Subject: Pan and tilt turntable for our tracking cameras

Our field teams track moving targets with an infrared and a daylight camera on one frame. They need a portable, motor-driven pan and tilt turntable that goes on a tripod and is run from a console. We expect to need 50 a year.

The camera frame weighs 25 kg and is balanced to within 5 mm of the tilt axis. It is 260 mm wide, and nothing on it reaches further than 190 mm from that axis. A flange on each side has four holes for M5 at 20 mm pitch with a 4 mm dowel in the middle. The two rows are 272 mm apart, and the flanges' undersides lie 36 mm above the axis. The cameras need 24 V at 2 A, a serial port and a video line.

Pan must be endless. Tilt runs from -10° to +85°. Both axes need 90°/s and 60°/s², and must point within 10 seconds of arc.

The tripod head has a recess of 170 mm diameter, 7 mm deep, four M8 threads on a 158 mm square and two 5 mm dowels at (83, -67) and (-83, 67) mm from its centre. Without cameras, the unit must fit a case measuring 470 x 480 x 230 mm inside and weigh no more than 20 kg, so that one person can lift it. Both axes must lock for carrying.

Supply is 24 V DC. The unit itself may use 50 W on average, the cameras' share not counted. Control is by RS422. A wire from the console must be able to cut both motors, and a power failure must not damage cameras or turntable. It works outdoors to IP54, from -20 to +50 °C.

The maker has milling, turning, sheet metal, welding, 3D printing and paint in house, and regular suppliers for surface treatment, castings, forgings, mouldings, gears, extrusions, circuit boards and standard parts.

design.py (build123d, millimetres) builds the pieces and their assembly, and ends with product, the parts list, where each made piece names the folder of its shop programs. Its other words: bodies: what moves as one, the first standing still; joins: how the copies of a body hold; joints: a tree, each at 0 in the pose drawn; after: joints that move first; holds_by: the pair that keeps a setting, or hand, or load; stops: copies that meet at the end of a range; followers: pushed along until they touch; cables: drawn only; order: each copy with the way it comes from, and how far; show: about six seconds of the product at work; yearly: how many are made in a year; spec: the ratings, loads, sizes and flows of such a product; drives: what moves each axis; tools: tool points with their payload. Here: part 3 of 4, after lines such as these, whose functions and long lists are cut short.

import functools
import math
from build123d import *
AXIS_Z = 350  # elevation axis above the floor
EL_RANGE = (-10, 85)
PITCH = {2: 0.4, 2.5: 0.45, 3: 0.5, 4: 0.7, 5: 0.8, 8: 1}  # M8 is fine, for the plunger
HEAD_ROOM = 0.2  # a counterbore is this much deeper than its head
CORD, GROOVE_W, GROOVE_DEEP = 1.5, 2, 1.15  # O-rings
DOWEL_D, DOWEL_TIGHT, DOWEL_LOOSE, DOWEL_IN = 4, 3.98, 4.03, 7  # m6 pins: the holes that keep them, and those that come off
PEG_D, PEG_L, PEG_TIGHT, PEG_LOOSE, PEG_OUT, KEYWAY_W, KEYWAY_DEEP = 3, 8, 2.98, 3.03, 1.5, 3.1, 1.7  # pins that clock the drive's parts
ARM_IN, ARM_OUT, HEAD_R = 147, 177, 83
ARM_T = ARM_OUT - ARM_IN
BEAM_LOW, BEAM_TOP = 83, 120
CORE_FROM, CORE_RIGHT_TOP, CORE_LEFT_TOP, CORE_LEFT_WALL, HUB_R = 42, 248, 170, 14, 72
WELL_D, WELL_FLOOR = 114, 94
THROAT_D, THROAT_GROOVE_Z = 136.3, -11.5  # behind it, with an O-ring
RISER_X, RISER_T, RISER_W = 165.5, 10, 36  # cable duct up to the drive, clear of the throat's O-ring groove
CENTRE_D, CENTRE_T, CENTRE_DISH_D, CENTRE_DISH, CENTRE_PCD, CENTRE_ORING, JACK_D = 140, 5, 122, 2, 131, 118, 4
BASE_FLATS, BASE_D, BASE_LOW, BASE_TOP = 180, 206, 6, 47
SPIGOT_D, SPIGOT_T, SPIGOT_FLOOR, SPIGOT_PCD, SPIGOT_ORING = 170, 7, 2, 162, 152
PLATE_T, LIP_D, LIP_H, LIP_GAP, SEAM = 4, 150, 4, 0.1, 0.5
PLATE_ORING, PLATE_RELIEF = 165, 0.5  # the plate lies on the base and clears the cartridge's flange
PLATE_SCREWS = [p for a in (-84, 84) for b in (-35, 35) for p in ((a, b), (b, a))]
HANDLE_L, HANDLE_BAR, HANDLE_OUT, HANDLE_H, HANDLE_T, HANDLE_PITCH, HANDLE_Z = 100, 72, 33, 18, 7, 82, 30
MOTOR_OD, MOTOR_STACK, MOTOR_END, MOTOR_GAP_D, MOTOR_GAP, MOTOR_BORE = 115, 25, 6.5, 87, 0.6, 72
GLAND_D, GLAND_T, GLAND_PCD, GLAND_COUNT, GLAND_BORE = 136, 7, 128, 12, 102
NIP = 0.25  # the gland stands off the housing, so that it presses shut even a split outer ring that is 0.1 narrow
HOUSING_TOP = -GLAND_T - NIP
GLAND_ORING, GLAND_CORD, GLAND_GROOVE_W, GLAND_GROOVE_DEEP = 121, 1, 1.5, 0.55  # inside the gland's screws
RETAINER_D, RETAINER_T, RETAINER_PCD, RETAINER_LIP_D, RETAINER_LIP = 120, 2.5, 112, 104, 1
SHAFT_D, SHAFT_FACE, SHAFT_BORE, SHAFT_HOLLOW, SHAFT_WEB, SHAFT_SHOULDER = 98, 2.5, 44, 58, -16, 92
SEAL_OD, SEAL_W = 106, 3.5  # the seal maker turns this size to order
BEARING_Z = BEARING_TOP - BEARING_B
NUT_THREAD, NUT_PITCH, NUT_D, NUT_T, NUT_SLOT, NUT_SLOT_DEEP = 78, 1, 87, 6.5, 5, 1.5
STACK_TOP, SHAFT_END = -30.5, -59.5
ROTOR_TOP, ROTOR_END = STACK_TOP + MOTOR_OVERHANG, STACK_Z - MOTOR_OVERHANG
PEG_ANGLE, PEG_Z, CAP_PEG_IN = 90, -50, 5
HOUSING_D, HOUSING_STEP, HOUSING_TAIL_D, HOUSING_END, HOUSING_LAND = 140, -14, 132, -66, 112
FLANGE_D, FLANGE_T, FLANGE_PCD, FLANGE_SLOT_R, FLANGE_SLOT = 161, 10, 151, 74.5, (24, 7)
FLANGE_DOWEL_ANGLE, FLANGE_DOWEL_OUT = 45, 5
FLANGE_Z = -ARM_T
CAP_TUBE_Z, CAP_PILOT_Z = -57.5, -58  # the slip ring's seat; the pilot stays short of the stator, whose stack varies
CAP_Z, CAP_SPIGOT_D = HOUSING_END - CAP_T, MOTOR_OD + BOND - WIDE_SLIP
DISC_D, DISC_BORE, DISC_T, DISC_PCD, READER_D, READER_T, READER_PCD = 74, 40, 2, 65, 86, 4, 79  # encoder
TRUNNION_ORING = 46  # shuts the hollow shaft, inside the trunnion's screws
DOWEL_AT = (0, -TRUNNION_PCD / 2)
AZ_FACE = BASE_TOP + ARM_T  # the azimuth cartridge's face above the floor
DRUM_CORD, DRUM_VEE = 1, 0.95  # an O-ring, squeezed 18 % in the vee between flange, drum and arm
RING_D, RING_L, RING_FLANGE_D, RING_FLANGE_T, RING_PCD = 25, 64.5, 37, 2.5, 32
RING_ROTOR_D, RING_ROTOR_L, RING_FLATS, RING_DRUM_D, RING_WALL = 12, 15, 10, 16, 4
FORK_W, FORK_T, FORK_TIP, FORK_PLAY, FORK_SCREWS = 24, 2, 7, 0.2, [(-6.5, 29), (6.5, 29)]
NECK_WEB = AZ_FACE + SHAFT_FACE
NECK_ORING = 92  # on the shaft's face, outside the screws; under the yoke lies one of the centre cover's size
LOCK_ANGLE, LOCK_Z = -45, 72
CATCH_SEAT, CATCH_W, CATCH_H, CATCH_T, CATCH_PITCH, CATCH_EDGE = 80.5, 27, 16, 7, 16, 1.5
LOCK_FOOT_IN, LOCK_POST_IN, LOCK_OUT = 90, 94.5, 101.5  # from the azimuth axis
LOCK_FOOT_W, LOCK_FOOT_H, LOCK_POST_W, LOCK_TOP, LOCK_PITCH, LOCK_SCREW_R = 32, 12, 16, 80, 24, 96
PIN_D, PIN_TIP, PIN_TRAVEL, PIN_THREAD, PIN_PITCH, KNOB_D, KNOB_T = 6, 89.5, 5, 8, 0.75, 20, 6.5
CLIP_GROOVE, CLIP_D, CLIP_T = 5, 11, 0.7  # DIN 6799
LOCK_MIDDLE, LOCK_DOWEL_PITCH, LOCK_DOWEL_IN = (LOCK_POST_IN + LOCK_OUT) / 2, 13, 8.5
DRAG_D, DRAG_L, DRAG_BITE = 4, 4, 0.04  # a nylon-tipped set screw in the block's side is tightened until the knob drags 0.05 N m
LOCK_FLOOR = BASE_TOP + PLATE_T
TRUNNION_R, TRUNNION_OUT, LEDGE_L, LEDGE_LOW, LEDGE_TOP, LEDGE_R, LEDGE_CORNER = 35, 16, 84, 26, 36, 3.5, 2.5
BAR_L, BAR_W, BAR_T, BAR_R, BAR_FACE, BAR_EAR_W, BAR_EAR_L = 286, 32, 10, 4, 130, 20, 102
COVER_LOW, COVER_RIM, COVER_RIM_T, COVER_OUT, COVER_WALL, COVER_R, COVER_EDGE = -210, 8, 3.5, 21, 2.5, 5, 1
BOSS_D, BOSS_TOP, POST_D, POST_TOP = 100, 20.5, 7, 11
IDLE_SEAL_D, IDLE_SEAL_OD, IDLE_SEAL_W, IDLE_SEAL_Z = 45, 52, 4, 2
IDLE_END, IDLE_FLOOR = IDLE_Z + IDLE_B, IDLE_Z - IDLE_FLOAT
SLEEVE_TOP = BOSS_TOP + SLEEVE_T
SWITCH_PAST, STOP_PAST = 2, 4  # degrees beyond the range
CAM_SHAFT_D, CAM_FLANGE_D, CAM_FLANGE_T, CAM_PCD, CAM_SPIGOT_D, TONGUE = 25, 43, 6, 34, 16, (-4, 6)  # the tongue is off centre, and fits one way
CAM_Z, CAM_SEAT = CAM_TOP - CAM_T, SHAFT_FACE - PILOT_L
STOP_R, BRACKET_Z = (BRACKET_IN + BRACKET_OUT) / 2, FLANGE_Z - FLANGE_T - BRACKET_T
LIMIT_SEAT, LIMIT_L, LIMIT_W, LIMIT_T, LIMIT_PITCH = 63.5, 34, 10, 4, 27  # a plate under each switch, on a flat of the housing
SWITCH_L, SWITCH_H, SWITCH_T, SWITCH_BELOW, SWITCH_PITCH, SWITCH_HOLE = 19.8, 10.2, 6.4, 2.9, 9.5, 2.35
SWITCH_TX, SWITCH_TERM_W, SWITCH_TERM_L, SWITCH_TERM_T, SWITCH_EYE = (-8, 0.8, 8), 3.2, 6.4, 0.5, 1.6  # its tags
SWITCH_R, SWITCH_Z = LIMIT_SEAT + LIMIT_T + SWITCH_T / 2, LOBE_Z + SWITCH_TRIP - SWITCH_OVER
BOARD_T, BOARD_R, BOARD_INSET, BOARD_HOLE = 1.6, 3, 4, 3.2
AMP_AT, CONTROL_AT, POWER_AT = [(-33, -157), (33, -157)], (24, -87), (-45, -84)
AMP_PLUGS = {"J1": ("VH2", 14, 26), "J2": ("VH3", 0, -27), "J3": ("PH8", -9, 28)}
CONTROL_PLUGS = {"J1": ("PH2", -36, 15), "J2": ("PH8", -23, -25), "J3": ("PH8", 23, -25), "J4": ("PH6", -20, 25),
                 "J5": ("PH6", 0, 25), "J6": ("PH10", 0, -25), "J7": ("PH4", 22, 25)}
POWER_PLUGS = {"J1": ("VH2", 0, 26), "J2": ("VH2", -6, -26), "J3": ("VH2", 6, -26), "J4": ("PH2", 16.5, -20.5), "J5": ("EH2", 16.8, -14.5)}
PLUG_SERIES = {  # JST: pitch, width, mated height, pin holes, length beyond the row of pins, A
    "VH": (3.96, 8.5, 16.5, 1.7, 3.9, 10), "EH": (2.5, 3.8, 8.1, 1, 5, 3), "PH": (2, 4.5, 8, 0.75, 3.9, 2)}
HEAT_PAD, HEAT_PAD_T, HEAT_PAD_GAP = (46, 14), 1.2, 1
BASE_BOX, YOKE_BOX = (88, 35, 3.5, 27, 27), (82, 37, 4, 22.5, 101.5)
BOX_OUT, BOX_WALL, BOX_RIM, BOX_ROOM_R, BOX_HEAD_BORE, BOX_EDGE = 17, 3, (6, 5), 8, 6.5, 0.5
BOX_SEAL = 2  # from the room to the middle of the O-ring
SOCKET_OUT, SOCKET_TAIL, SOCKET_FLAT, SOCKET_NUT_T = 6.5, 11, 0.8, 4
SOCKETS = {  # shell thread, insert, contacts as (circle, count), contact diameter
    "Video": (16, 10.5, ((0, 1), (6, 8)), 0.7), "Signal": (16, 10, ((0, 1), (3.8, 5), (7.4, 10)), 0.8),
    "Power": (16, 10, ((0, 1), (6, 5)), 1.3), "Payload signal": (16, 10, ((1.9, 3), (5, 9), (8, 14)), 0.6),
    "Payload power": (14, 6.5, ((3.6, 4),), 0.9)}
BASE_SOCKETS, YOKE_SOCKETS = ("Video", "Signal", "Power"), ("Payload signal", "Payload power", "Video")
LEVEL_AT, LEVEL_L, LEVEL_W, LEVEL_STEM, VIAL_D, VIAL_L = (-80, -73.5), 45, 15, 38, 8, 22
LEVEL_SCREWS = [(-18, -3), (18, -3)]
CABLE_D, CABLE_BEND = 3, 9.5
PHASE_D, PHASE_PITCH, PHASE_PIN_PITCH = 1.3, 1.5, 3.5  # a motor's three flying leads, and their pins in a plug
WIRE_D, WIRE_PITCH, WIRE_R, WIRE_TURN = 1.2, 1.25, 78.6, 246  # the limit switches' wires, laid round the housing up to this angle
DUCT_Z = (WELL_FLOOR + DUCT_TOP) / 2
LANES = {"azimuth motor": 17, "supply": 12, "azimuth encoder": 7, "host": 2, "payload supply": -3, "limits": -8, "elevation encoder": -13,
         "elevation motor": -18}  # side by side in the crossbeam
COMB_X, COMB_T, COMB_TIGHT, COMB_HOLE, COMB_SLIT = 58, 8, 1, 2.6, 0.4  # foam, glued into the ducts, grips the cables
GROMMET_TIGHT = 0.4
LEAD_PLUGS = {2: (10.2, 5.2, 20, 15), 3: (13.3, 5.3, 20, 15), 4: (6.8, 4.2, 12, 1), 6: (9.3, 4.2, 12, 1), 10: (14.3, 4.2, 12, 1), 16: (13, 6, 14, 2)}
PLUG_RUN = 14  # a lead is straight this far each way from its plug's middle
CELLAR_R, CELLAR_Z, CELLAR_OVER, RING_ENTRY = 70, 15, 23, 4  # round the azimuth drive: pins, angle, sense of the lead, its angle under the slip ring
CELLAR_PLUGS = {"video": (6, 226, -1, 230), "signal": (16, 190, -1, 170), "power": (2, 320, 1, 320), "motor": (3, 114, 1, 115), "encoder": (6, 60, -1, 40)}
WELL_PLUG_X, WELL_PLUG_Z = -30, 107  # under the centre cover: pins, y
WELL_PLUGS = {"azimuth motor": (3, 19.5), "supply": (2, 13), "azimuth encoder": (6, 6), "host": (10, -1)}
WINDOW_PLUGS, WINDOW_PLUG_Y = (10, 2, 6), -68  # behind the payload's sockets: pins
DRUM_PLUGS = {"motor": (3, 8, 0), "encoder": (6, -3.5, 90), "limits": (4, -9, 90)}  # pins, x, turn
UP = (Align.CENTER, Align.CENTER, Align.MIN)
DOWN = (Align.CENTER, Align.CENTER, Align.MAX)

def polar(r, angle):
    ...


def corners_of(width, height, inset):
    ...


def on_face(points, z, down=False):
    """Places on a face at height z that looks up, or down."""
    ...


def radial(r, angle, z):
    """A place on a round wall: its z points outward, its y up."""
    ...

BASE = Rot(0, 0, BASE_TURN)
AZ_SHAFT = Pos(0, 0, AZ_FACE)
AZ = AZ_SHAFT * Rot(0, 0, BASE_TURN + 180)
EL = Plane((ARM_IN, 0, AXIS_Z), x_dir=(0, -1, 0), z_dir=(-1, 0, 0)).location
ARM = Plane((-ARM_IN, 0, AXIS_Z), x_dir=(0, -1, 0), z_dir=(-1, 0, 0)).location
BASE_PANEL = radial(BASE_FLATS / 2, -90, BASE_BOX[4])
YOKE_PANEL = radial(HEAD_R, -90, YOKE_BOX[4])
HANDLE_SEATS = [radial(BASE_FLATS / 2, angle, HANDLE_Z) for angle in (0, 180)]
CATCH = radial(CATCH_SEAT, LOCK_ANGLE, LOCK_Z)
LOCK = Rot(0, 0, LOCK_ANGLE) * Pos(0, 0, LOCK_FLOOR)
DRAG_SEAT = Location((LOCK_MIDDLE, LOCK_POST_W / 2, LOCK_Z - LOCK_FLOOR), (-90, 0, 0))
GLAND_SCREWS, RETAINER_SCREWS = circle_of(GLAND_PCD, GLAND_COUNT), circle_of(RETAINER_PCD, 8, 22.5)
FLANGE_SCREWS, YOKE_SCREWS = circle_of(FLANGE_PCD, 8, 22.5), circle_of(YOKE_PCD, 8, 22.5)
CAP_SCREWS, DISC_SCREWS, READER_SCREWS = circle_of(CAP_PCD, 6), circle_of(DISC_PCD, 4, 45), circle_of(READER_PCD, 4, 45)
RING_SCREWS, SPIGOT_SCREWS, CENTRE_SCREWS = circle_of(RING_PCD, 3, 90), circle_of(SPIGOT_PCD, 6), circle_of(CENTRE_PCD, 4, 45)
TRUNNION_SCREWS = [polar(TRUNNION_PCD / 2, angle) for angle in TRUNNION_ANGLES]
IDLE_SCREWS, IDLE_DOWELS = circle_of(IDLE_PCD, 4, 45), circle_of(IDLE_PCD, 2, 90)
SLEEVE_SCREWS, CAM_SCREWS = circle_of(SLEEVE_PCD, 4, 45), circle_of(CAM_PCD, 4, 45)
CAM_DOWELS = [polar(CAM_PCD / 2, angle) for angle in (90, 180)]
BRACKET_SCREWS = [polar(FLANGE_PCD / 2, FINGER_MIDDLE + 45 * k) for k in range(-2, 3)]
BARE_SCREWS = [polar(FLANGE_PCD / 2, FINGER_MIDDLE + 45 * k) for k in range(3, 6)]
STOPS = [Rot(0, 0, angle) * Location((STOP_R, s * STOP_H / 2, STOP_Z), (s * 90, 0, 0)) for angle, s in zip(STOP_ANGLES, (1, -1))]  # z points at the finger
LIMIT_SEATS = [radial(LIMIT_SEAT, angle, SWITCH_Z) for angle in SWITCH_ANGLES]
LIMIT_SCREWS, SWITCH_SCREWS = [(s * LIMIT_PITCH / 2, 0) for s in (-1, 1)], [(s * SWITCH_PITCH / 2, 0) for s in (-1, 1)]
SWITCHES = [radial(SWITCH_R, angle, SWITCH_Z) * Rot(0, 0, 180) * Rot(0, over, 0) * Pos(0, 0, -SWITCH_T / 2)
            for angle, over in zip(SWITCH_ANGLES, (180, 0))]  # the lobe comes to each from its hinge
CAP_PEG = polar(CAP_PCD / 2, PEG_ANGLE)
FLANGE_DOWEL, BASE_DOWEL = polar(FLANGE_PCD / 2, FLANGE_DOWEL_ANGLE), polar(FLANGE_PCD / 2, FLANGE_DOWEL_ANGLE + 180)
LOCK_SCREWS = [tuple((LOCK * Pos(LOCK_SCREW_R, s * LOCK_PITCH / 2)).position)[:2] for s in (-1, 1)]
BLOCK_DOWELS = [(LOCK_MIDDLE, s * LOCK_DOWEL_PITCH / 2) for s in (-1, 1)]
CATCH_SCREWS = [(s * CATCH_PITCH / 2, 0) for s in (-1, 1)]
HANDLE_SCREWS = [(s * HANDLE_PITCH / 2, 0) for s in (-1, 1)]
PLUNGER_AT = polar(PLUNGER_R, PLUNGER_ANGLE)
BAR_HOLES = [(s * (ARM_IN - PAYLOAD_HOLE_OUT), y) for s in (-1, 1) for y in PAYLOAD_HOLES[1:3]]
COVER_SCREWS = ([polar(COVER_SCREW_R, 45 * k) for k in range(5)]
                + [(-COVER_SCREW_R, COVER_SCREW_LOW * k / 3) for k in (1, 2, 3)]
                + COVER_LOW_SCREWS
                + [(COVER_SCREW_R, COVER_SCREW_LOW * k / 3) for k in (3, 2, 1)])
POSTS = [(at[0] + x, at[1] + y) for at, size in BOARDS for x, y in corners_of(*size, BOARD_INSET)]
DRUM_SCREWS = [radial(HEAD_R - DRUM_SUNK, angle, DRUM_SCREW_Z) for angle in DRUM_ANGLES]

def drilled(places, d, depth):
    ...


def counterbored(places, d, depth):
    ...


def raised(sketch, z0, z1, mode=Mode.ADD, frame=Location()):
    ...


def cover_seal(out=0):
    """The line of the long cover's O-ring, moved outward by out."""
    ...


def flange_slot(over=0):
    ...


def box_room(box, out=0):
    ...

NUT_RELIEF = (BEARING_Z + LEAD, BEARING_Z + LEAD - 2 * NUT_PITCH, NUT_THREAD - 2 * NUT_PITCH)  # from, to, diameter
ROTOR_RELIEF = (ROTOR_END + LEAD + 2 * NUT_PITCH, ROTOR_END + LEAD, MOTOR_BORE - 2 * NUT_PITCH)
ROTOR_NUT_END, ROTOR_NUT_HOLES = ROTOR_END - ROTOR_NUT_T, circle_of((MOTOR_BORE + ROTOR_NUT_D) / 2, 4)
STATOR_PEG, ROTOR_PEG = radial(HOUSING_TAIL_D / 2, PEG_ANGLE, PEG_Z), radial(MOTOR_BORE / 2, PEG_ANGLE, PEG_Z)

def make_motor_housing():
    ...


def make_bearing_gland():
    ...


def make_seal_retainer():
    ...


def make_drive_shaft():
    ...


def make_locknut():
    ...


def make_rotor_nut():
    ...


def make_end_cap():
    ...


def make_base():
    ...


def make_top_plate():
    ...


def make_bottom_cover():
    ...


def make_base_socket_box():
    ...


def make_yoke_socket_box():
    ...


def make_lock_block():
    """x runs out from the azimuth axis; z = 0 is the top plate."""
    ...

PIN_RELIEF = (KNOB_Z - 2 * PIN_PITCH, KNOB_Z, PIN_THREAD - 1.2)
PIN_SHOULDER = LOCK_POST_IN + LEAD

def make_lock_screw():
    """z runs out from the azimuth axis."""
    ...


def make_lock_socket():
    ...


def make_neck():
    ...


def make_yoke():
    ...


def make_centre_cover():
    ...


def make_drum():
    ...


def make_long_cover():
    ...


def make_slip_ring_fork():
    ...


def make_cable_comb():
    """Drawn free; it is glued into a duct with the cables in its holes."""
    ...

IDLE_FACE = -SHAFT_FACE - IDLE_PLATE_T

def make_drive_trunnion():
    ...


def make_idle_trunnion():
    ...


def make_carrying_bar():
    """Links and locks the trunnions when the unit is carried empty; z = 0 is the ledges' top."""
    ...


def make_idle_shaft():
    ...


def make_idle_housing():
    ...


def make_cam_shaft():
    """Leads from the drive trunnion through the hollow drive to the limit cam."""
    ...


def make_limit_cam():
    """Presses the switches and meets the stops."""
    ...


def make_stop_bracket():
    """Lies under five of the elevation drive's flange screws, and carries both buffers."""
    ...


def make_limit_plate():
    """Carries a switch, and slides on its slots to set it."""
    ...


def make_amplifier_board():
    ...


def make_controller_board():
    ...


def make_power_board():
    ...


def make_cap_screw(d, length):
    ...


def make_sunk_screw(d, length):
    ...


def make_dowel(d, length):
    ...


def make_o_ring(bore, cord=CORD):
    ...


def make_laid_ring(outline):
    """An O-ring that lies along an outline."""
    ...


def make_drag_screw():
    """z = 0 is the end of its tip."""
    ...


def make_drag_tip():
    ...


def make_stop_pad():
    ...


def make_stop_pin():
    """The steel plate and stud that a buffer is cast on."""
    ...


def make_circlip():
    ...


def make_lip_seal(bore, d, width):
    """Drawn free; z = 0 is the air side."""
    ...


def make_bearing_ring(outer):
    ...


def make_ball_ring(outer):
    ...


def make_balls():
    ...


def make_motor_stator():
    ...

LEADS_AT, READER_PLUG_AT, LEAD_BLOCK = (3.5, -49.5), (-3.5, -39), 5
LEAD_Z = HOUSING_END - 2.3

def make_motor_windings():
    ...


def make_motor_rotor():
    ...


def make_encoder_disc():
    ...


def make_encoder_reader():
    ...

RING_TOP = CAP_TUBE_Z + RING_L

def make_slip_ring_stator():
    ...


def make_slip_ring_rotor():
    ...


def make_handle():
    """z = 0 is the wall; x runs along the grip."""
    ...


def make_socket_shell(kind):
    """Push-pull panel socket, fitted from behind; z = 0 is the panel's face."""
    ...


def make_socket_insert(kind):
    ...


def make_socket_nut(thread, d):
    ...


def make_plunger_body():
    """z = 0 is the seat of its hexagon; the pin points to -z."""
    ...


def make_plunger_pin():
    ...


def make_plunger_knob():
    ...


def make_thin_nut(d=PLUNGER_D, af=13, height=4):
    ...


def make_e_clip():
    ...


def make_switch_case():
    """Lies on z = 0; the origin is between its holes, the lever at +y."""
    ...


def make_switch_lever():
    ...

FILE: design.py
def make_switch_terminals():
    with BuildPart() as tabs:
        with Locations(*[(x, -SWITCH_BELOW - SWITCH_TERM_L / 2, SWITCH_T / 2) for x in SWITCH_TX]):
            Box(SWITCH_TERM_T, SWITCH_TERM_L, SWITCH_TERM_W)
        with Locations(*[Location((x, -SWITCH_BELOW - SWITCH_TERM_L + 2.2, SWITCH_T / 2), (0, 90, 0)) for x in SWITCH_TX]):
            Cylinder(SWITCH_EYE / 2, 2, mode=Mode.SUBTRACT)
    return tabs.part


def make_plug(kind):
    """A keyed board header with its plug in."""
    pitch, width, height, _, ends, _ = PLUG_SERIES[kind[:2]]
    length = pitch * (int(kind[2:]) - 1) + ends
    with BuildPart() as plug:
        Box(length, width, 0.75 * height, align=UP)
        Box(length - 1.2, width - 1.2, height, align=UP)
        with Locations((0, width / 2, 0.75 * height)):  # key
            Box(length / 2, 1.2, height / 2, align=DOWN, mode=Mode.SUBTRACT)
    return plug.part


def make_lead_plug(pins):
    """A keyed plug and socket in a lead, mated; the lead runs along z."""
    width, thickness, length = LEAD_PLUGS[pins][:3]
    with BuildPart() as pair:
        Box(width, thickness, length / 2, align=UP)
        Box(width - 1.2, thickness - 0.6, length / 2, align=DOWN)
    return pair.part


def make_grommet():
    with BuildPart() as grommet:
        raised(flange_slot(GROMMET_TIGHT), FLANGE_Z - FLANGE_T, FLANGE_Z)
        drilled(on_face([(x, -FLANGE_SLOT_R) for pins, x, turn in DRUM_PLUGS.values()], FLANGE_Z), CABLE_D, FLANGE_T)
    return grommet.part


def make_gap_pad():
    with BuildPart() as pad:
        Box(*HEAT_PAD, HEAT_PAD_T)
    return pad.part

VIALS = [Location((0, 1, LEVEL_W - VIAL_D / 2 - 1), (0, 90, 0)), Location((0, LEVEL_W / 2 + LEVEL_STEM / 2, LEVEL_W - VIAL_D / 2 - 1), (90, 0, 0))]


def make_level_body():
    with BuildPart() as level:
        Box(LEVEL_L, LEVEL_W, LEVEL_W, align=UP)
        Box(LEVEL_W, LEVEL_W / 2 + LEVEL_STEM, LEVEL_W, align=(Align.CENTER, Align.MIN, Align.MIN))
        with Locations(*VIALS):
            Cylinder(VIAL_D / 2, VIAL_L, mode=Mode.SUBTRACT)
        with BuildSketch(Plane.XY.offset(LEVEL_W)):  # windows
            for place, turn in zip(VIALS, (0, 90)):
                with Locations((place.position.X, place.position.Y)):
                    SlotOverall(VIAL_L - 2, VIAL_D - 1, rotation=turn)
        extrude(amount=-VIAL_D / 2, mode=Mode.SUBTRACT)
        counterbored(on_face(LEVEL_SCREWS, LEVEL_W), 3, LEVEL_W)
    return level.part


def make_level_vials():
    with BuildPart() as vials:
        with Locations(*VIALS):
            Cylinder(VIAL_D / 2, VIAL_L)
    return vials.part


# ---------------------------------------------------------------- Assembly
DRIVES, SHAFTS = (AZ, EL), (AZ_SHAFT, EL)
LOCK_AXIS = BASE * radial(0, LOCK_ANGLE, LOCK_Z)
PLUNGER = EL * Location((*PLUNGER_AT, FLANGE_Z), (180, 0, 0))
LEVEL = Pos(*LEVEL_AT, BEAM_TOP)
BAR = Pos(0, 0, AXIS_Z + LEDGE_TOP)
SOCKET_SEATS = ([(kind, BASE * BASE_PANEL * Pos((k - 1) * BASE_BOX[3], 0, BOX_OUT)) for k, kind in enumerate(BASE_SOCKETS)]
                + [(kind, YOKE_PANEL * Pos((k - 1) * YOKE_BOX[3], 0, BOX_OUT)) for k, kind in enumerate(YOKE_SOCKETS)])
SOCKET_RING, IN_GROOVE = [Pos(0, 0, -BOX_WALL - GROOVE_DEEP / 2)], Pos(0, 0, GROOVE_DEEP / 2)
PLUGS = {(board, ref): (kind, at[0] + x, at[1] + y)
         for board, at, plugs in (("Amplifier board-1", AMP_AT[0], AMP_PLUGS), ("Amplifier board-2", AMP_AT[1], AMP_PLUGS),
                                  ("Controller board-1", CONTROL_AT, CONTROL_PLUGS), ("Power board-1", POWER_AT, POWER_PLUGS))
         for ref, (kind, x, y) in plugs.items()}
BOARD_TOP = POST_TOP + BOARD_T
DRAG = BASE * LOCK * DRAG_SEAT * Pos(0, 0, (PIN_THREAD - LOCK_POST_W) / 2 - DRAG_BITE)
COMBS = [Plane((x, 0, DUCT_Z), x_dir=(0, 1, 0), z_dir=(1, 0, 0)).location for x in (-COMB_X - COMB_T, COMB_X)]
UNDER_Z = (SPIGOT_FLOOR + AZ_FACE + CAP_Z) / 2  # cables run between bottom cover and end cap


def cellar_seat(name):
    """A plug on edge beside the azimuth drive; x is up."""
    return BASE * Rot(0, 0, CELLAR_PLUGS[name][1]) * Plane((CELLAR_R, 0, CELLAR_Z), x_dir=(0, 0, 1), z_dir=(0, CELLAR_PLUGS[name][2], 0)).location


def drum_seat(name):
    pins, x, turn = DRUM_PLUGS[name]
    return EL * Location((x, -FLANGE_SLOT_R, FLANGE_Z - FLANGE_T - 2 - LEAD_PLUGS[pins][2] / 2), (0, 0, turn))


# Plugs free each socket box, each drive and both sides of the slip ring
LEAD_PLUG_SEATS = ([(plug[0], "base", cellar_seat(name)) for name, plug in CELLAR_PLUGS.items()]
                   + [(pins, "well", Plane((WELL_PLUG_X, y, WELL_PLUG_Z), x_dir=(0, 0, 1), z_dir=(-1, 0, 0)).location) for pins, y in WELL_PLUGS.values()]
                   + [(pins, "window", Location(((k - 1) * YOKE_BOX[3], WINDOW_PLUG_Y, DUCT_Z), (90, 0, 0))) for k, pins in enumerate(WINDOW_PLUGS)]
                   + [(plug[0], "drum", drum_seat(name)) for name, plug in DRUM_PLUGS.items()])


def at(frames, piece, places=(Location(),)):
    return [frame * place * piece for frame in frames for place in places]


def seats(*kinds):
    return [place for kind, place in SOCKET_SEATS if kind in kinds]


def plugs(kind):
    return at([ARM], make_plug(kind), [Pos(x, y, BOARD_TOP) for k, x, y in PLUGS.values() if k == kind])


def lead_plugs(pins):
    return at([place for n, where, place in LEAD_PLUG_SEATS if n == pins], make_lead_plug(pins))


def head_seat(face, d):
    return face - d - HEAD_ROOM


if __name__ == "__main__":
    assembly = Compound(children=[
        BASE * make_base(),  # Base-1
        Pos(0, 0, BASE_TOP - GROOVE_DEEP / 2) * make_o_ring(PLATE_ORING),  # Plate O-ring-1
        BASE * Pos(0, 0, BASE_TOP) * make_top_plate(),  # Top plate-1
        Pos(0, 0, BASE_TOP + PLATE_T + GROOVE_W / 2) * make_o_ring(HOUSING_D),  # Lip O-ring-1
        *at([BASE], make_sunk_screw(3, 10), on_face(PLATE_SCREWS, BASE_TOP + PLATE_T)),  # Plate screw
        BASE * make_bottom_cover(),  # Bottom cover-1
        Pos(0, 0, SPIGOT_T - GROOVE_DEEP / 2) * make_o_ring(SPIGOT_ORING),  # Bottom O-ring-1
        *at([BASE], make_sunk_screw(3, 12), on_face(SPIGOT_SCREWS, 0, down=True)),  # Bottom screw
        *at([BASE], make_handle(), HANDLE_SEATS),  # Handle
        *at([BASE * seat for seat in HANDLE_SEATS], make_cap_screw(5, 16), on_face(HANDLE_SCREWS, HANDLE_T)),  # Handle screw
        BASE * BASE_PANEL * IN_GROOVE * make_laid_ring(box_room(BASE_BOX, BOX_SEAL)),  # Base box O-ring-1
        BASE * BASE_PANEL * make_base_socket_box(),  # Base socket box-1
        *at([BASE * BASE_PANEL], make_cap_screw(3, 20), on_face(corners_of(*BASE_BOX[:3]), head_seat(BOX_OUT, 3))),  # Box screw
        BASE * LOCK * make_lock_block(),  # Lock block-1
        *at([BASE], make_cap_screw(3, 20), on_face(LOCK_SCREWS, head_seat(LOCK_FLOOR + LOCK_FOOT_H, 3))),  # Block screw
        LOCK_AXIS * make_lock_screw(),  # Lock screw-1
        LOCK_AXIS * Pos(0, 0, LOCK_POST_IN - CLIP_T) * make_e_clip(),  # Lock clip-1
        *at([BASE * LOCK], make_dowel(DOWEL_D, 12), on_face(BLOCK_DOWELS, LOCK_DOWEL_IN, down=True)),  # Short dowel
        DRAG * make_drag_screw(),  # Drag screw-1
        DRAG * make_drag_tip(),  # Drag tip-1
        *at(DRIVES, make_motor_housing()),  # Motor housing
        *at(DRIVES, make_motor_stator()),  # Motor stator
        *at(DRIVES, make_motor_windings()),  # Motor windings
        *at(SHAFTS, make_motor_rotor()),  # Motor rotor
        *at(SHAFTS, make_drive_shaft()),  # Drive shaft
        *at(DRIVES, make_bearing_ring(outer=True)),  # Roller bearing outer ring
        *at(SHAFTS, make_bearing_ring(outer=False)),  # Roller bearing inner ring
        *at(SHAFTS, make_locknut()),  # Locknut
        *at(SHAFTS, make_rotor_nut()),  # Rotor nut
        *at(SHAFTS, make_dowel(PEG_D, PEG_L), [ROTOR_PEG * Pos(0, 0, PEG_OUT - PEG_L)]),  # Clocking pin
        *at(DRIVES, make_dowel(PEG_D, PEG_L), [radial(MOTOR_OD / 2 - PEG_OUT, PEG_ANGLE, PEG_Z)]),  # Clocking pin
        *at(DRIVES, make_dowel(PEG_D, PEG_L), on_face([CAP_PEG], HOUSING_END + CAP_PEG_IN, down=True)),  # Clocking pin
        *at(DRIVES, make_bearing_gland()),  # Bearing gland
        *at(DRIVES, make_o_ring(GLAND_ORING, GLAND_CORD), [Pos(0, 0, HOUSING_TOP + (NIP + GLAND_GROOVE_DEEP) / 2)]),  # Gland O-ring
        *at(DRIVES, make_cap_screw(3, 10), on_face(GLAND_SCREWS, head_seat(0, 3))),  # Gland screw
        *at(DRIVES, make_lip_seal(SHAFT_D, SEAL_OD, SEAL_W), on_face([(0, 0)], -RETAINER_T, down=True)),  # Drive seal
        *at(DRIVES, make_seal_retainer()),  # Seal retainer
        *at(DRIVES, make_sunk_screw(3, 6), on_face(RETAINER_SCREWS, 0)),  # Retainer screw
        *at(SHAFTS, make_encoder_disc()),  # Encoder disc
        *at(SHAFTS, make_sunk_screw(3, 8), on_face(DISC_SCREWS, SHAFT_END - DISC_T, down=True)),  # Disc screw
        *at(DRIVES, make_encoder_reader()),  # Encoder reader
        *at(DRIVES, make_sunk_screw(3, 8), on_face(READER_SCREWS, CAP_Z, down=True)),  # Reader screw
        *at(DRIVES, make_end_cap()),  # End cap
        *at(DRIVES, make_sunk_screw(3, 10), on_face(CAP_SCREWS, CAP_Z, down=True)),  # End cap screw
        *at([AZ], make_cap_screw(4, 12), on_face(FLANGE_SCREWS, head_seat(FLANGE_Z, 4))),  # Azimuth flange screw
        *at([EL], make_cap_screw(4, 16), on_face(BARE_SCREWS, FLANGE_Z - FLANGE_T, down=True)),  # Elevation flange screw
        EL * Pos(*FLANGE_DOWEL, FLANGE_Z - FLANGE_T - FLANGE_DOWEL_OUT) * make_dowel(DOWEL_D, 20),  # Long dowel-1
        AZ * make_slip_ring_stator(),  # Slip ring stator-1
        AZ_SHAFT * make_slip_ring_rotor(),  # Slip ring rotor-1
        *at([AZ], make_cap_screw(2.5, 8), on_face(RING_SCREWS, CAP_TUBE_Z + RING_FLANGE_T)),  # Slip ring screw
        Pos(0, 0, WELL_FLOOR) * make_slip_ring_fork(),  # Slip ring fork-1
        *at(on_face(FORK_SCREWS, WELL_FLOOR + FORK_T), make_cap_screw(3, 8)),  # Fork screw
        Pos(0, 0, 0) * make_neck(),  # Neck-1
        Pos(0, 0, NECK_WEB + GROOVE_DEEP / 2) * make_o_ring(NECK_ORING),  # Neck O-ring-1
        Pos(*DOWEL_AT, NECK_WEB - DOWEL_IN) * make_dowel(DOWEL_D, 16),  # Dowel-1
        CATCH * make_lock_socket(),  # Lock socket-1
        *at([CATCH], make_cap_screw(4, 10), on_face(CATCH_SCREWS, head_seat(CATCH_T, 4))),  # Lock socket screw
        Pos(0, 0, 0) * make_yoke(),  # Yoke-1
        *at(on_face(YOKE_SCREWS, WELL_FLOOR), make_cap_screw(4, 20)),  # Yoke screw
        Pos(0, 0, BEAM_TOP - CENTRE_T) * make_centre_cover(),  # Centre cover-1
        *at([Pos(0, 0, BEAM_TOP - CENTRE_T + GROOVE_DEEP / 2), Pos(0, 0, BEAM_LOW - GROOVE_DEEP / 2)], make_o_ring(CENTRE_ORING)),  # Centre O-ring
        *at(on_face(CENTRE_SCREWS, BEAM_TOP), make_sunk_screw(3, 10)),  # Centre screw
        YOKE_PANEL * IN_GROOVE * make_laid_ring(box_room(YOKE_BOX, BOX_SEAL)),  # Yoke box O-ring-1
        YOKE_PANEL * make_yoke_socket_box(),  # Yoke socket box-1
        *at([YOKE_PANEL], make_cap_screw(3, 20), on_face(corners_of(*YOKE_BOX[:3]), head_seat(BOX_OUT, 3))),  # Box screw
        *at(seats("Video"), make_socket_shell("Video")),  # Video socket
        *at(seats("Video"), make_socket_insert("Video")),  # Video insert
        *at(seats("Signal"), make_socket_shell("Signal")),  # Signal socket
        *at(seats("Signal"), make_socket_insert("Signal")),  # Signal insert
        *at(seats("Power"), make_socket_shell("Power")),  # Power socket
        *at(seats("Power"), make_socket_insert("Power")),  # Power insert
        *at(seats("Payload signal"), make_socket_shell("Payload signal")),  # Payload signal socket
        *at(seats("Payload signal"), make_socket_insert("Payload signal")),  # Payload signal insert
        *at(seats("Payload power"), make_socket_shell("Payload power")),  # Payload power socket
        *at(seats("Payload power"), make_socket_insert("Payload power")),  # Payload power insert
        *at(seats("Video", "Signal", "Power", "Payload signal"), make_o_ring(16), SOCKET_RING),  # Large socket O-ring
        *at(seats("Payload power"), make_o_ring(14), SOCKET_RING),  # Small socket O-ring
        *at(seats("Video"), make_socket_nut(16, 19)),  # Bright socket nut
        *at(seats("Signal", "Power", "Payload signal"), make_socket_nut(16, 22)),  # Large socket nut
        *at(seats("Payload power"), make_socket_nut(14, 18)),  # Small socket nut
        LEVEL * make_level_body(),  # Level body-1
        LEVEL * make_level_vials(),  # Level vials-1
        *at([LEVEL], make_cap_screw(3, 20), on_face(LEVEL_SCREWS, head_seat(LEVEL_W, 3))),  # Level screw
        EL * Pos(0, 0, THROAT_GROOVE_Z + GROOVE_W / 2) * make_o_ring(GLAND_D),  # Throat O-ring-1
        EL * Pos(0, 0, FLANGE_Z - 0.4 * DRUM_VEE) * make_o_ring(FLANGE_D - DRUM_CORD, DRUM_CORD),  # Drum O-ring-1
        EL * make_grommet(),  # Cable grommet-1
        EL * make_drum(),  # Drum-1
        *at([EL], make_sunk_screw(2.5, 8), DRUM_SCREWS),  # Drum screw
        EL * Pos(0, 0, SHAFT_FACE) * IN_GROOVE * make_o_ring(TRUNNION_ORING),  # Trunnion O-ring-1
        EL * make_drive_trunnion(),  # Drive trunnion-1
        EL * Pos(*DOWEL_AT, SHAFT_FACE - DOWEL_IN) * make_dowel(DOWEL_D, 16),  # Dowel-2
        AZ * Pos(*FLANGE_DOWEL, FLANGE_Z - 16) * make_dowel(DOWEL_D, 16),  # Dowel-3
        *at([EL], make_cap_screw(5, 16), on_face(TRUNNION_SCREWS, head_seat(TRUNNION_OUT, 5))),  # Trunnion screw
        PLUNGER * make_plunger_body(),  # Plunger body-1
        PLUNGER * make_plunger_pin(),  # Plunger pin-1
        PLUNGER * make_plunger_knob(),  # Plunger knob-1
        EL * Pos(PLUNGER_AT) * make_thin_nut(),  # Plunger nut-1
        ARM * Pos(0, 0, IDLE_SEAL_Z) * make_lip_seal(IDLE_SEAL_D, IDLE_SEAL_OD, IDLE_SEAL_W),  # Idle seal-1
        ARM * make_ball_ring(outer=True),  # Ball bearing outer ring-1
        ARM * make_balls(),  # Ball bearing balls-1
        ARM * make_ball_ring(outer=False),  # Ball bearing inner ring-1
        ARM * make_idle_shaft(),  # Idle shaft-1
        ARM * make_idle_trunnion(),  # Idle trunnion-1
        *at([ARM], make_dowel(DOWEL_D, 12), on_face(IDLE_DOWELS, DOWEL_IN - SHAFT_FACE, down=True)),  # Short dowel
        *at([ARM], make_cap_screw(4, 8), on_face(IDLE_SCREWS, IDLE_FACE + 4, down=True)),  # Idle trunnion screw
        ARM * Pos(0, 0, IDLE_END) * make_circlip(),  # Idle circlip-1
        ARM * make_idle_housing(),  # Idle housing-1
        *at([ARM], make_cap_screw(4, 10), on_face(SLEEVE_SCREWS, SLEEVE_TOP)),  # Idle housing screw
        EL * make_cam_shaft(),  # Cam shaft-1
        *at([EL], make_dowel(DOWEL_D, 12), on_face(CAM_DOWELS, CAM_SEAT + DOWEL_IN, down=True)),  # Short dowel
        *at([EL], make_cap_screw(4, 12), on_face(CAM_SCREWS, CAM_SEAT - CAM_FLANGE_T, down=True)),  # Cam shaft screw
        EL * make_limit_cam(),  # Limit cam-1
        *at([EL], make_sunk_screw(5, 16), on_face([(0, 0)], CAM_Z, down=True)),  # Cam screw
        EL * make_stop_bracket(),  # Stop bracket-1
        *at([EL], make_cap_screw(4, 25), on_face(BRACKET_SCREWS, BRACKET_Z, down=True)),  # Bracket screw
        *at([EL], make_stop_pin(), STOPS),  # Stop pin
        *at([EL], make_stop_pad(), STOPS),  # Stop pad
        *at([EL], make_limit_plate(), LIMIT_SEATS),  # Limit plate
        *at([EL * seat for seat in LIMIT_SEATS], make_cap_screw(3, 8), on_face(LIMIT_SCREWS, LIMIT_T)),  # Limit plate screw
        *at([EL], make_switch_case(), SWITCHES),  # Limit switch
        *at([EL], make_switch_lever(), SWITCHES),  # Switch lever
        *at([EL], make_switch_terminals(), SWITCHES),  # Switch tags
        *at([EL * seat for seat in LIMIT_SEATS], make_cap_screw(2, 10), on_face(SWITCH_SCREWS, LIMIT_T + SWITCH_T)),  # Switch screw
        *at([ARM], make_gap_pad(), on_face(AMP_AT, POST_TOP - HEAT_PAD_GAP / 2)),  # Gap pad
        *at([ARM], make_amplifier_board(), on_face(AMP_AT, POST_TOP)),  # Amplifier board
        ARM * Pos(*CONTROL_AT, POST_TOP) * make_controller_board(),  # Controller board-1
        ARM * Pos(*POWER_AT, POST_TOP) * make_power_board(),  # Power board-1
        *at([ARM], make_cap_screw(3, 8), on_face(POSTS, BOARD_TOP)),  # Board screw
        *plugs("VH2"),  # Plug VH2
        *plugs("VH3"),  # Plug VH3
        *plugs("EH2"),  # Plug EH2
        *plugs("PH2"),  # Plug PH2
        *plugs("PH4"),  # Plug PH4
        *plugs("PH6"),  # Plug PH6
        *plugs("PH8"),  # Plug PH8
        *plugs("PH10"),  # Plug PH10
        *lead_plugs(2),  # Lead plug 2
        *lead_plugs(3),  # Lead plug 3
        *lead_plugs(4),  # Lead plug 4
        *lead_plugs(6),  # Lead plug 6
        *lead_plugs(10),  # Lead plug 10
        *lead_plugs(16),  # Lead plug 16
        *at(COMBS, make_cable_comb()),  # Cable comb
        ARM * Pos(0, 0, ARM_T) * IN_GROOVE * make_laid_ring(cover_seal()),  # Cover O-ring-1
        ARM * make_long_cover(),  # Long cover-1
        *at([ARM], make_sunk_screw(3, 8), on_face(COVER_SCREWS, ARM_T + COVER_RIM_T)),  # Cover screw
        BAR * make_carrying_bar(),  # Carrying bar-1
        *at([BAR], make_cap_screw(5, 16), on_face(BAR_HOLES, BAR_T)),  # Bar screw
    ])


# ---------------------------------------------------------------- Product
def point(frame, *p):
    return [round(v, 3) for v in (frame * Pos(*p)).position]


def way(frame, *p):
    return [round(v, 5) for v in (frame * Pos(*p)).position - frame.position]


def names(piece, first, last=None):
    return [f"{piece}-{k}" for k in range(first, (last or first) + 1)]


def share(piece, count, k):
    """The copies that belong to the k-th of several equal units."""
    return names(piece, count * (k - 1) + 1, count * k)


def made(name, material, finish, **more):
    return {name: {"folder": name.lower().replace(" ", "_"), "material": material, "finish": finish, **more}}


def bought(name, what, material, finish, grams, **more):
    return {name: {"bought": what, "material": material, "finish": finish, "grams": grams, **more}}


def thread(male, d, pitch, start, end):
    return {"male": male, "d": d, "pitch": pitch, "from": list(start), "to": list(end)}


def cable(body, finish, corners, d=CABLE_D):
    """A cable along straight runs between corners, with round bends."""
    spots, through = [Vector(c) for c in corners], []
    runs = [(b - a).normalized() for a, b in zip(spots, spots[1:])]
    through.append((spots[0], runs[0]))
    for spot, before, after in zip(spots[1:-1], runs, runs[1:]):
        back = CABLE_BEND * d / CABLE_D * math.tan(math.radians(before.get_angle(after)) / 2)
        through += [(spot - before * back, before), (spot + after * back, after)]
    through.append((spots[-1], runs[-1]))
    return {"d": d, "finish": finish, "through": [[body, [round(v, 2) for v in p], [round(v, 4) for v in w]] for p, w in through]}


def lead(body, finish, corners):
    """A cable, or its two parts if a plug lies in one of its runs."""
    spots = [Vector(c) for c in corners]
    for k, (a, b) in enumerate(zip(spots, spots[1:]), 1):
        for pins, where, place in LEAD_PLUG_SEATS:
            middle, half = place.position, (b - a).normalized() * LEAD_PLUGS[pins][2] / 2
            if math.isclose((middle - a).length + (b - middle).length, (b - a).length, abs_tol=0.01):
                return [cable(body, finish, [*spots[:k], middle - half]), cable(body, finish, [middle + half, *spots[k:]])]
    return [cable(body, finish, spots)]


ROTOR_Z = AZ_FACE + RING_TOP + RING_ROTOR_L
OVER_Z = ROTOR_Z + CABLE_BEND + 0.5
DUCT_MOUTH = 4 - COMB_X
DIAGONAL = 14  # in the yoke's corners, cables follow x = z + DIAGONAL
SIGNAL_LAYER, POWER_LAYER, TRUNK_LAYER, TOP_LAYER = 32, 39, 43, 46.5  # heights from the arm's inner face, of cables over the boards


def past_plug(name):
    """Through a plug beside the azimuth drive, under the end cap and up into the slip ring."""
    pins, angle, sense, entry = CELLAR_PLUGS[name]
    under = [(*polar(CELLAR_R, angle + sense * on), UNDER_Z) for on in (24, 37)]
    rise = [(*polar(RING_ENTRY, entry), z) for z in (UNDER_Z, AZ_FACE + CAP_TUBE_Z)]
    return [*[point(cellar_seat(name), 0, 0, z) for z in (-PLUG_RUN, PLUG_RUN)], *[point(BASE, *p) for p in under + rise]]


def from_base_socket(k, name, z=CELLAR_Z + 2, over=()):
    x, y, r = (k - 1) * BASE_BOX[3], -(BASE_FLATS / 2 + BOX_OUT - BOX_WALL - SOCKET_TAIL), math.hypot(CELLAR_R, PLUG_RUN)
    run = [(x, y, BASE_BOX[4]), (x, y + 4, BASE_BOX[4]), (x, -math.sqrt(r**2 - x**2), z), *[(*polar(r, angle), CELLAR_OVER) for angle in over]]
    return [point(BASE, *p) for p in run] + past_plug(name)


def out_of_slot(start, aside=0, beyond=0):
    """From the azimuth motor or encoder out through the end cap's slot."""
    return [point(AZ, start[0] + aside, y, LEAD_Z) for y in (start[1] - LEAD_BLOCK / 2, -CELLAR_R - beyond)]


def azimuth_phase(k):
    """From the azimuth motor to a pin of its plug."""
    pin = [point(cellar_seat("motor"), k * PHASE_PIN_PITCH, 0, z) for z in (-PLUG_RUN, -LEAD_PLUGS[3][2] / 2)]
    return out_of_slot(LEADS_AT, -k * PHASE_PITCH) + pin


def elevation_phase(k):
    """From the elevation motor to a pin of the plug under the drum."""
    pin = drum_seat("motor") * Pos(k * PHASE_PIN_PITCH, 0, -LEAD_PLUGS[3][2] / 2)
    return [point(EL, LEADS_AT[0] + k * PHASE_PITCH, LEADS_AT[1] - LEAD_BLOCK / 2, LEAD_Z),
            point(EL, DRUM_PLUGS["motor"][1] + k * PHASE_PIN_PITCH, -FLANGE_SLOT_R, LEAD_Z), point(pin, 0, 0, 0)]


def switch_wire(k):
    """From a tag of a limit switch round the motor housing to the k-th pin of their plug."""
    eyes = [Vector(point(place, x, -SWITCH_BELOW - SWITCH_TERM_L + 2.2, SWITCH_T / 2)) for place in SWITCHES for x in SWITCH_TX[::2]]
    angle, z = sorted(((math.degrees(math.atan2(eye.Y, eye.X)) % 360, eye.Z) for eye in eyes), reverse=True)[k]
    ring = [angle, *[a for a in range(WIRE_TURN, int(angle) + 6, -12)][::-1]]
    pin = drum_seat("limits") * Pos((k - 1.5) * WIRE_PITCH, 0, -LEAD_PLUGS[4][2] / 2)
    return [point(EL, *polar(SWITCH_R + SWITCH_TERM_W / 2, angle), z), *[point(EL, *polar(WIRE_R, a), z - k * WIRE_PITCH) for a in ring],
            point(pin, 0, 0, -PLUG_RUN), point(pin, 0, 0, 0)]


def plug_top(board, ref, z=None):
    kind, x, y = PLUGS[board, ref]
    return point(ARM, x, y, z or BOARD_TOP + PLUG_SERIES[kind[:2]][2])


def up_left_arm(y, layer, via, board, ref):
    """From the crossbeam round the left corner, over the boards and down on to a plug."""
    return [(-DUCT_Z - DIAGONAL, y, DUCT_Z), (-ARM_IN - layer, y, ARM_IN + layer - DIAGONAL), *[point(ARM, *p, layer) for p in via],
            plug_top(board, ref, layer), plug_top(board, ref)]

def from_rotor(name, start):
    """From the slip ring through a plug in the well, into the left duct."""
    run = [(WELL_PLUG_X + s * PLUG_RUN, WELL_PLUGS[name][1], WELL_PLUG_Z) for s in (1, -1)]
    return [(*start, ROTOR_Z), (start[0] - 2, start[1], OVER_Z), *run, (DUCT_MOUTH, LANES[name], DUCT_Z)]


def from_drum(name, y):
    """From a plug under the drum through the flange and down the right arm."""
    x = DRUM_PLUGS[name][1]
    return [point(EL, x, -FLANGE_SLOT_R, LEAD_Z), point(EL, x, -FLANGE_SLOT_R, ARM_IN - RISER_X), (RISER_X, -x, CORE_RIGHT_TOP - 10),
            (RISER_X, y, CORE_LEFT_TOP), (RISER_X, y, RISER_X - DIAGONAL), (DUCT_Z + DIAGONAL, y, DUCT_Z)]


def to_payload(start, k):
    x = (k - 1) * YOKE_BOX[3]
    return [(*start, ROTOR_Z), (*start, OVER_Z), (x / 2, -28, OVER_Z), (x, -50, DUCT_Z), (x, -(HEAD_R + BOX_OUT - BOX_WALL - SOCKET_TAIL), DUCT_Z)]


def payload_supply():
    """From the payload's power socket, over the elevation cables and past the well's plugs, into the left duct."""
    between, y = (DUCT_Z + OVER_Z) / 2, LANES["limits"]
    return [*to_payload((0, 0), 1)[:2:-1], (0, -30, between), (0, y - 5, between), (WELL_PLUG_X, y, between), (WELL_PLUG_X - PLUG_RUN, y, between),
            (DUCT_MOUTH, LANES["payload supply"], DUCT_Z)]


def trunk(lane, finish, start, via, board, ref, layer=TRUNK_LAYER):
    """A cable that comes to a board through the crossbeam."""
    return lead("yoke", finish, start + up_left_arm(LANES[lane], layer, via, board, ref))


def jumper(a, b, layer):
    return [plug_top(*a), plug_top(*a, layer), plug_top(*b, layer), plug_top(*b)]


AZ_AMP, EL_AMP, CONTROLLER, POWER = "Amplifier board-1", "Amplifier board-2", "Controller board-1", "Power board-1"
GREEN, AL, AL7075, STAINLESS = "#566340 paint", "aluminium 6061-T6", "aluminium 7075-T6", "stainless steel 303"
# The catalogue's frame, ordered with a low-speed winding of about 4.4 ohm: 8 N m at full speed take 5 A and 22 V.
MOTOR = "frameless torque motor 115 x 25, bore 72, 4.3 N m, 24 V winding, 1.6 N m/A, 5 A peak"
ROLLER_BEARING = "precision crossed roller bearing RB8016, 80 x 120 x 16, preloaded, static 42 kN"
BALL_BEARING = "greased deep groove ball bearing 6908, 40 x 62 x 12"
ENCODER = "inductive absolute ring encoder 86 x 38, 22 bit, BiSS-C, 5 V 0.1 A"
SLIP_RING = "capsule slip ring 25 x 65, gold contacts, 5 circuits of 10 A and 28 of 2 A, with leads"
INDEX_PLUNGER = "long-bodied index plunger M8x1, 40 long, pin 4, travel 5, with rest position"
SWITCH = "subminiature microswitch with lever, roller, 20 x 10, gold contacts, 0.1 A, solder"
DRAG_SCREW = "set screw with nylon tip M4 x 4, socket 2"
BUFFER = "polyurethane buffer 12 x 15, 90 Shore A, with stud M4 x 8"
# Every screw but the carrying bar's is set with medium thread-locker, which also seals the retainer screws' open threads; no join is listed for it
SCREWS = {"Plate screw": "ISO10642 M3x10", "Bottom screw": "ISO10642 M3x12", "Handle screw": "ISO4762 M5x16", "Box screw": "ISO4762 M3x20",
          "Block screw": "ISO4762 M3x20", "Gland screw": "ISO4762 M3x10", "Retainer screw": "ISO10642 M3x6", "Disc screw": "ISO10642 M3x8",
          "Reader screw": "ISO10642 M3x8", "End cap screw": "ISO10642 M3x10", "Azimuth flange screw": "ISO4762 M4x12",
          "Elevation flange screw": "ISO4762 M4x16", "Slip ring screw": "ISO4762 M2.5x8", "Fork screw": "ISO4762 M3x8",
          "Lock socket screw": "ISO4762 M4x10", "Yoke screw": "ISO4762 M4x20", "Centre screw": "ISO10642 M3x10", "Level screw": "ISO4762 M3x20",
          "Drum screw": "ISO10642 M2.5x8", "Trunnion screw": "ISO4762 M5x16", "Idle trunnion screw": "ISO4762 M4x8",
          "Limit plate screw": "ISO4762 M3x8", "Cam screw": "ISO10642 M5x16", "Switch screw": "ISO4762 M2x10",
          "Cam shaft screw": "ISO4762 M4x12", "Bracket screw": "ISO4762 M4x25", "Idle housing screw": "ISO4762 M4x10",
          "Board screw": "ISO4762 M3x8", "Cover screw": "ISO10642 M3x8", "Plunger nut": "ISO4035 M8x1", "Lock clip": "DIN6799 5",
          "Bar screw": "ISO4762 M5x16"}
PAINTED_OVER = ("Plate screw", "Cover screw", "Drum screw", "Lock socket screw")
PLUG_KINDS = sorted({kind for kind, x, y in PLUGS.values()})
PLUG_COPIES = {key: f"Plug {kind}-{[k for k, v in PLUGS.items() if v[0] == kind].index(key) + 1}" for key, (kind, x, y) in PLUGS.items()}
LEAD_PLUG_COPIES = [(where, f"Lead plug {pins}-{[seat[0] for seat in LEAD_PLUG_SEATS[:k + 1]].count(pins)}")
                    for k, (pins, where, place) in enumerate(LEAD_PLUG_SEATS)]
SOCKET_COPIES = [("Video", 1, "Bright socket nut-1", "Large socket O-ring-1"), ("Signal", 1, "Large socket nut-1", "Large socket O-ring-2"),
                 ("Power", 1, "Large socket nut-2", "Large socket O-ring-3"), ("Payload signal", 1, "Large socket nut-3", "Large socket O-ring-4"),
                 ("Payload power", 1, "Small socket nut-1", "Small socket O-ring-1"), ("Video", 2, "Bright socket nut-2", "Large socket O-ring-5")]


def socket_pieces(kind):
    d, contacts = SOCKETS[kind][0], sum(count for pcd, count in SOCKETS[kind][2])
    what = f"push-pull panel socket M{d}x1, {contacts} contacts of {10 if 'ower' in kind else 2} A, IP68"
    return {**bought(f"{kind} socket", what, "brass", "nickel" if kind == "Video" else "#6c6a70 chrome", 12,
                     threads=[thread(True, d, 1, (0, 0, 0), (0, 0, SOCKET_NUT_T))]),
            **bought(f"{kind} insert", what, "PEEK", "#3a3340 plastic" if kind == "Video" else "#e2d3b4 plastic", 2)}


def nut_piece(name, d, finish):
    return bought(name, f"slotted round panel nut M{d}x1, {finish}", "brass", finish, 3, threads=[thread(False, d, 1, (0, 0, 0), (0, 0, SOCKET_NUT_T))])


def dowel_piece(name, d, length, grams):
    return bought(name, f"hardened dowel pin {d} m6 x {length}, stainless steel, ISO 8734", "hardened stainless steel", "ground steel", grams)


def laid_ring_piece(name, outline, grams):
    return bought(name, f"O-ring cord {CORD}, spliced to a loop of {outline.wire().length:.0f}", "rubber NBR", "black rubber", grams)


def plugs_in(place):
    return [copy for where, copy in LEAD_PLUG_COPIES if where == place]


def turning(k):
    """What turns with a cartridge's shaft."""
    return ([f"{p}-{k}" for p in ("Drive shaft", "Roller bearing inner ring", "Locknut", "Motor rotor", "Rotor nut", "Clocking pin", "Encoder disc")]
            + share("Disc screw", 4, k))


def standing(k):
    """What stands with a cartridge's housing."""
    return ([f"{p}-{k}" for p in ("Motor housing", "Motor stator", "Motor windings", "Roller bearing outer ring", "Bearing gland", "Gland O-ring",
                                  "Drive seal", "Seal retainer", "Encoder reader", "End cap")]
            + [f"Clocking pin-{k + 2}", f"Clocking pin-{k + 4}"]
            + share("Gland screw", GLAND_COUNT, k) + share("Retainer screw", 8, k) + share("Reader screw", 4, k) + share("End cap screw", 6, k))


def put(copies, frame, direction, travel, **more):
    return {"put": [copies] if isinstance(copies, str) else copies, "from": way(frame, *direction), "travel": travel, **more}


OUT, IN, WORLD = (0, 0, 1), (0, 0, -1), Location()


def cartridge_steps(k, frame, dowel):
    """The rotor goes in last, guided by the shaft, which then stands in its bearing."""
    return [
        {"group": f"shaft {k}", "steps": [
            {"put": [f"Drive shaft-{k}"]}, put(f"Clocking pin-{k}", SHAFTS[k - 1] * ROTOR_PEG, OUT, 15),
            put([f"Roller bearing inner ring-{k}", f"Roller bearing outer ring-{k}"], frame, IN, 60), put(f"Locknut-{k}", frame, IN, 45)]},
        {"group": f"cap {k}", "steps": [
            {"put": [f"End cap-{k}"]}, put(f"Encoder reader-{k}", frame, OUT, 20), put(share("Reader screw", 4, k), frame, IN, 15)]},
        {"group": f"gland {k}", "steps": [{"put": [f"Bearing gland-{k}"]}, put(f"Gland O-ring-{k}", frame, IN, 10)]},
        {"group": f"cartridge {k}", "steps": [
            {"put": [f"Motor housing-{k}"]}, put(f"Clocking pin-{k + 2}", frame * STATOR_PEG, OUT, 15), put([f"Clocking pin-{k + 4}", dowel], frame, IN, 25),
            put([f"Motor stator-{k}", f"Motor windings-{k}"], frame, IN, 50),
            put(f"@shaft {k}", frame, OUT, 70), put(f"@gland {k}", frame, OUT, 15), put(share("Gland screw", GLAND_COUNT, k), frame, OUT, 20),
            put(f"Drive seal-{k}", frame, OUT, 15), put(f"Seal retainer-{k}", frame, OUT, 10), put(share("Retainer screw", 8, k), frame, OUT, 15),
            put(f"Motor rotor-{k}", frame, IN, 45), put(f"Rotor nut-{k}", frame, IN, 20), put(f"Encoder disc-{k}", frame, IN, 20),
            put(share("Disc screw", 4, k), frame, IN, 25), put(f"@cap {k}", frame, IN, 20), put(share("End cap screw", 6, k), frame, IN, 15)]}]


def switch_steps(k):
    seat = EL * LIMIT_SEATS[k - 1]
    return [put(f"Limit plate-{k}", seat, OUT, 20), put(share("Limit plate screw", 2, k), seat, OUT, 20),
            put([f"Limit switch-{k}", f"Switch lever-{k}", f"Switch tags-{k}"], seat, OUT, 20), put(share("Switch screw", 2, k), seat, OUT, 20)]


def box_steps(name, frame, sockets, k):
    groups, steps = [], [{"put": [f"{name} socket box-1"]}]
    for kind, number, nut, ring in sockets:
        groups += [{"group": f"{kind} {number}", "steps": [{"put": [f"{kind} socket-{number}", f"{kind} insert-{number}"]}, put(ring, frame, OUT, 15)]}]
        steps += [put(f"@{kind} {number}", frame, IN, 30), put(nut, frame, OUT, 12)]
    return [*groups, {"group": f"{name} box", "steps": [*steps, put(f"{name} box O-ring-1", frame, IN, 15)]},
            put(f"@{name} box", frame, OUT, 20), put(share("Box screw", 4, k), frame, OUT, 30)]


def board_steps(board, k):
    mine = [copy for (owner, ref), copy in PLUG_COPIES.items() if owner == board]
    return [{"group": board[:-2] + f" {k}", "steps": [{"put": [board]}, put(mine, ARM, OUT, 10)]},
            put("@" + board[:-2] + f" {k}", ARM, OUT, 40), put(share("Board screw", 4, k), ARM, OUT, 40)]


LOCK_TURNS = 360 * PIN_TRAVEL / PIN_PITCH
STOP_RANGE = [EL_RANGE[0] - STOP_PAST, EL_RANGE[1] + STOP_PAST]

product = {
    "name": "Portable two-axis tracking turntable",
    "yearly": 50,
    "pieces": {
        **made("Base", AL, GREEN), **made("Top plate", AL, GREEN), **made("Bottom cover", AL, "aluminium"),
        **made("Base socket box", AL, GREEN), **made("Yoke socket box", AL, GREEN),
        **made("Lock block", AL, GREEN), **made("Lock socket", AL7075, GREEN),
        **made("Lock screw", STAINLESS, "stainless steel", threads=[thread(True, PIN_THREAD, PIN_PITCH, (0, 0, PIN_SHOULDER), (0, 0, PIN_RELIEF[0]))]),
        **made("Motor housing", AL, GREEN), **made("Bearing gland", AL, "aluminium"), **made("Seal retainer", AL, "aluminium"),
        **made("Drive shaft", AL7075, "aluminium", threads=[thread(True, NUT_THREAD, NUT_PITCH, (0, 0, NUT_RELIEF[1]), (0, 0, ROTOR_TOP)),
                                                            thread(True, MOTOR_BORE, NUT_PITCH, (0, 0, ROTOR_RELIEF[1]), (0, 0, SHAFT_END))]),
        **made("Rotor nut", AL7075, "aluminium", threads=[thread(False, MOTOR_BORE, NUT_PITCH, (0, 0, ROTOR_END), (0, 0, ROTOR_NUT_END))]),
        **made("Locknut", AL7075, "aluminium", threads=[thread(False, NUT_THREAD, NUT_PITCH, (0, 0, BEARING_Z), (0, 0, BEARING_Z - NUT_T))]),
        **made("End cap", AL, "aluminium"), **made("Neck", AL, GREEN), **made("Yoke", "aluminium A356", GREEN),
        **made("Centre cover", AL, "aluminium"), **made("Drum", AL, GREEN), **made("Long cover", AL, GREEN),
        **made("Slip ring fork", "stainless steel 304", "stainless steel"),
        **made("Drive trunnion", STAINLESS, "stainless steel"), **made("Idle trunnion", STAINLESS, "stainless steel"),
        **made("Idle shaft", STAINLESS, "stainless steel"), **made("Limit plate", AL, "aluminium"), **made("Limit cam", AL7075, "aluminium"),
        **made("Idle housing", AL, "aluminium"), **made("Cam shaft", AL7075, "aluminium"), **made("Stop bracket", AL, "aluminium"),
        **made("Cable comb", "foam", "dark grey plastic"), **made("Carrying bar", AL, "aluminium"),
        **made("Amplifier board", "FR4", "green"), **made("Controller board", "FR4", "green"), **made("Power board", "FR4", "green"),
        **bought("Motor stator", MOTOR, "laminated silicon steel", "steel", 549),
        **bought("Motor windings", MOTOR, "copper, potted", "copper", 375),
        **bought("Motor rotor", MOTOR, "steel ring with neodymium magnets", "nickel", 367),
        **bought("Roller bearing outer ring", ROLLER_BEARING, "bearing steel", "ground steel", 402),
        **bought("Roller bearing inner ring", ROLLER_BEARING, "bearing steel", "ground steel", 298),
        **bought("Ball bearing outer ring", BALL_BEARING, "bearing steel", "ground steel", 55),
        **bought("Ball bearing inner ring", BALL_BEARING, "bearing steel", "ground steel", 40),
        **bought("Ball bearing balls", BALL_BEARING, "bearing steel", "ground steel", 17),
        **bought("Encoder disc", ENCODER, "aluminium", "black", 24),
        **bought("Encoder reader", ENCODER, "aluminium", "green", 45,
                 threads=[thread(False, 3, PITCH[3], (*p, HOUSING_END), (*p, HOUSING_END + READER_T)) for p in READER_SCREWS]),
        **bought("Slip ring stator", SLIP_RING, "aluminium", "black", 70), **bought("Slip ring rotor", SLIP_RING, "brass", "gold", 25),
        **bought("Drive seal", "low-friction rotary lip seal 98 x 106 x 3.5", "rubber NBR", "black rubber", 4),
        **bought("Idle seal", "low-friction rotary lip seal 45 x 52 x 4", "rubber NBR", "black rubber", 2),
        "Lip O-ring": {"bought": f"ORING {HOUSING_D}x{CORD}"}, "Bottom O-ring": {"bought": f"ORING {SPIGOT_ORING}x{CORD}"},
        "Centre O-ring": {"bought": f"ORING {CENTRE_ORING}x{CORD}"}, "Throat O-ring": {"bought": f"ORING {GLAND_D}x{CORD}"},
        "Neck O-ring": {"bought": f"ORING {NECK_ORING}x{CORD}"}, "Drum O-ring": {"bought": f"ORING {FLANGE_D - DRUM_CORD}x{DRUM_CORD}"},
        **{f"{size} socket O-ring": {"bought": f"ORING {d}x{CORD}"} for size, d in (("Large", 16), ("Small", 14))},
        "Plate O-ring": {"bought": f"ORING {PLATE_ORING}x{CORD}"}, "Gland O-ring": {"bought": f"ORING {GLAND_ORING}x{GLAND_CORD}"},
        "Trunnion O-ring": {"bought": f"ORING {TRUNNION_ORING}x{CORD}"},
        **laid_ring_piece("Cover O-ring", cover_seal(), 1.7), **laid_ring_piece("Base box O-ring", box_room(BASE_BOX, BOX_SEAL), 0.4),
        **laid_ring_piece("Yoke box O-ring", box_room(YOKE_BOX, BOX_SEAL), 0.4),
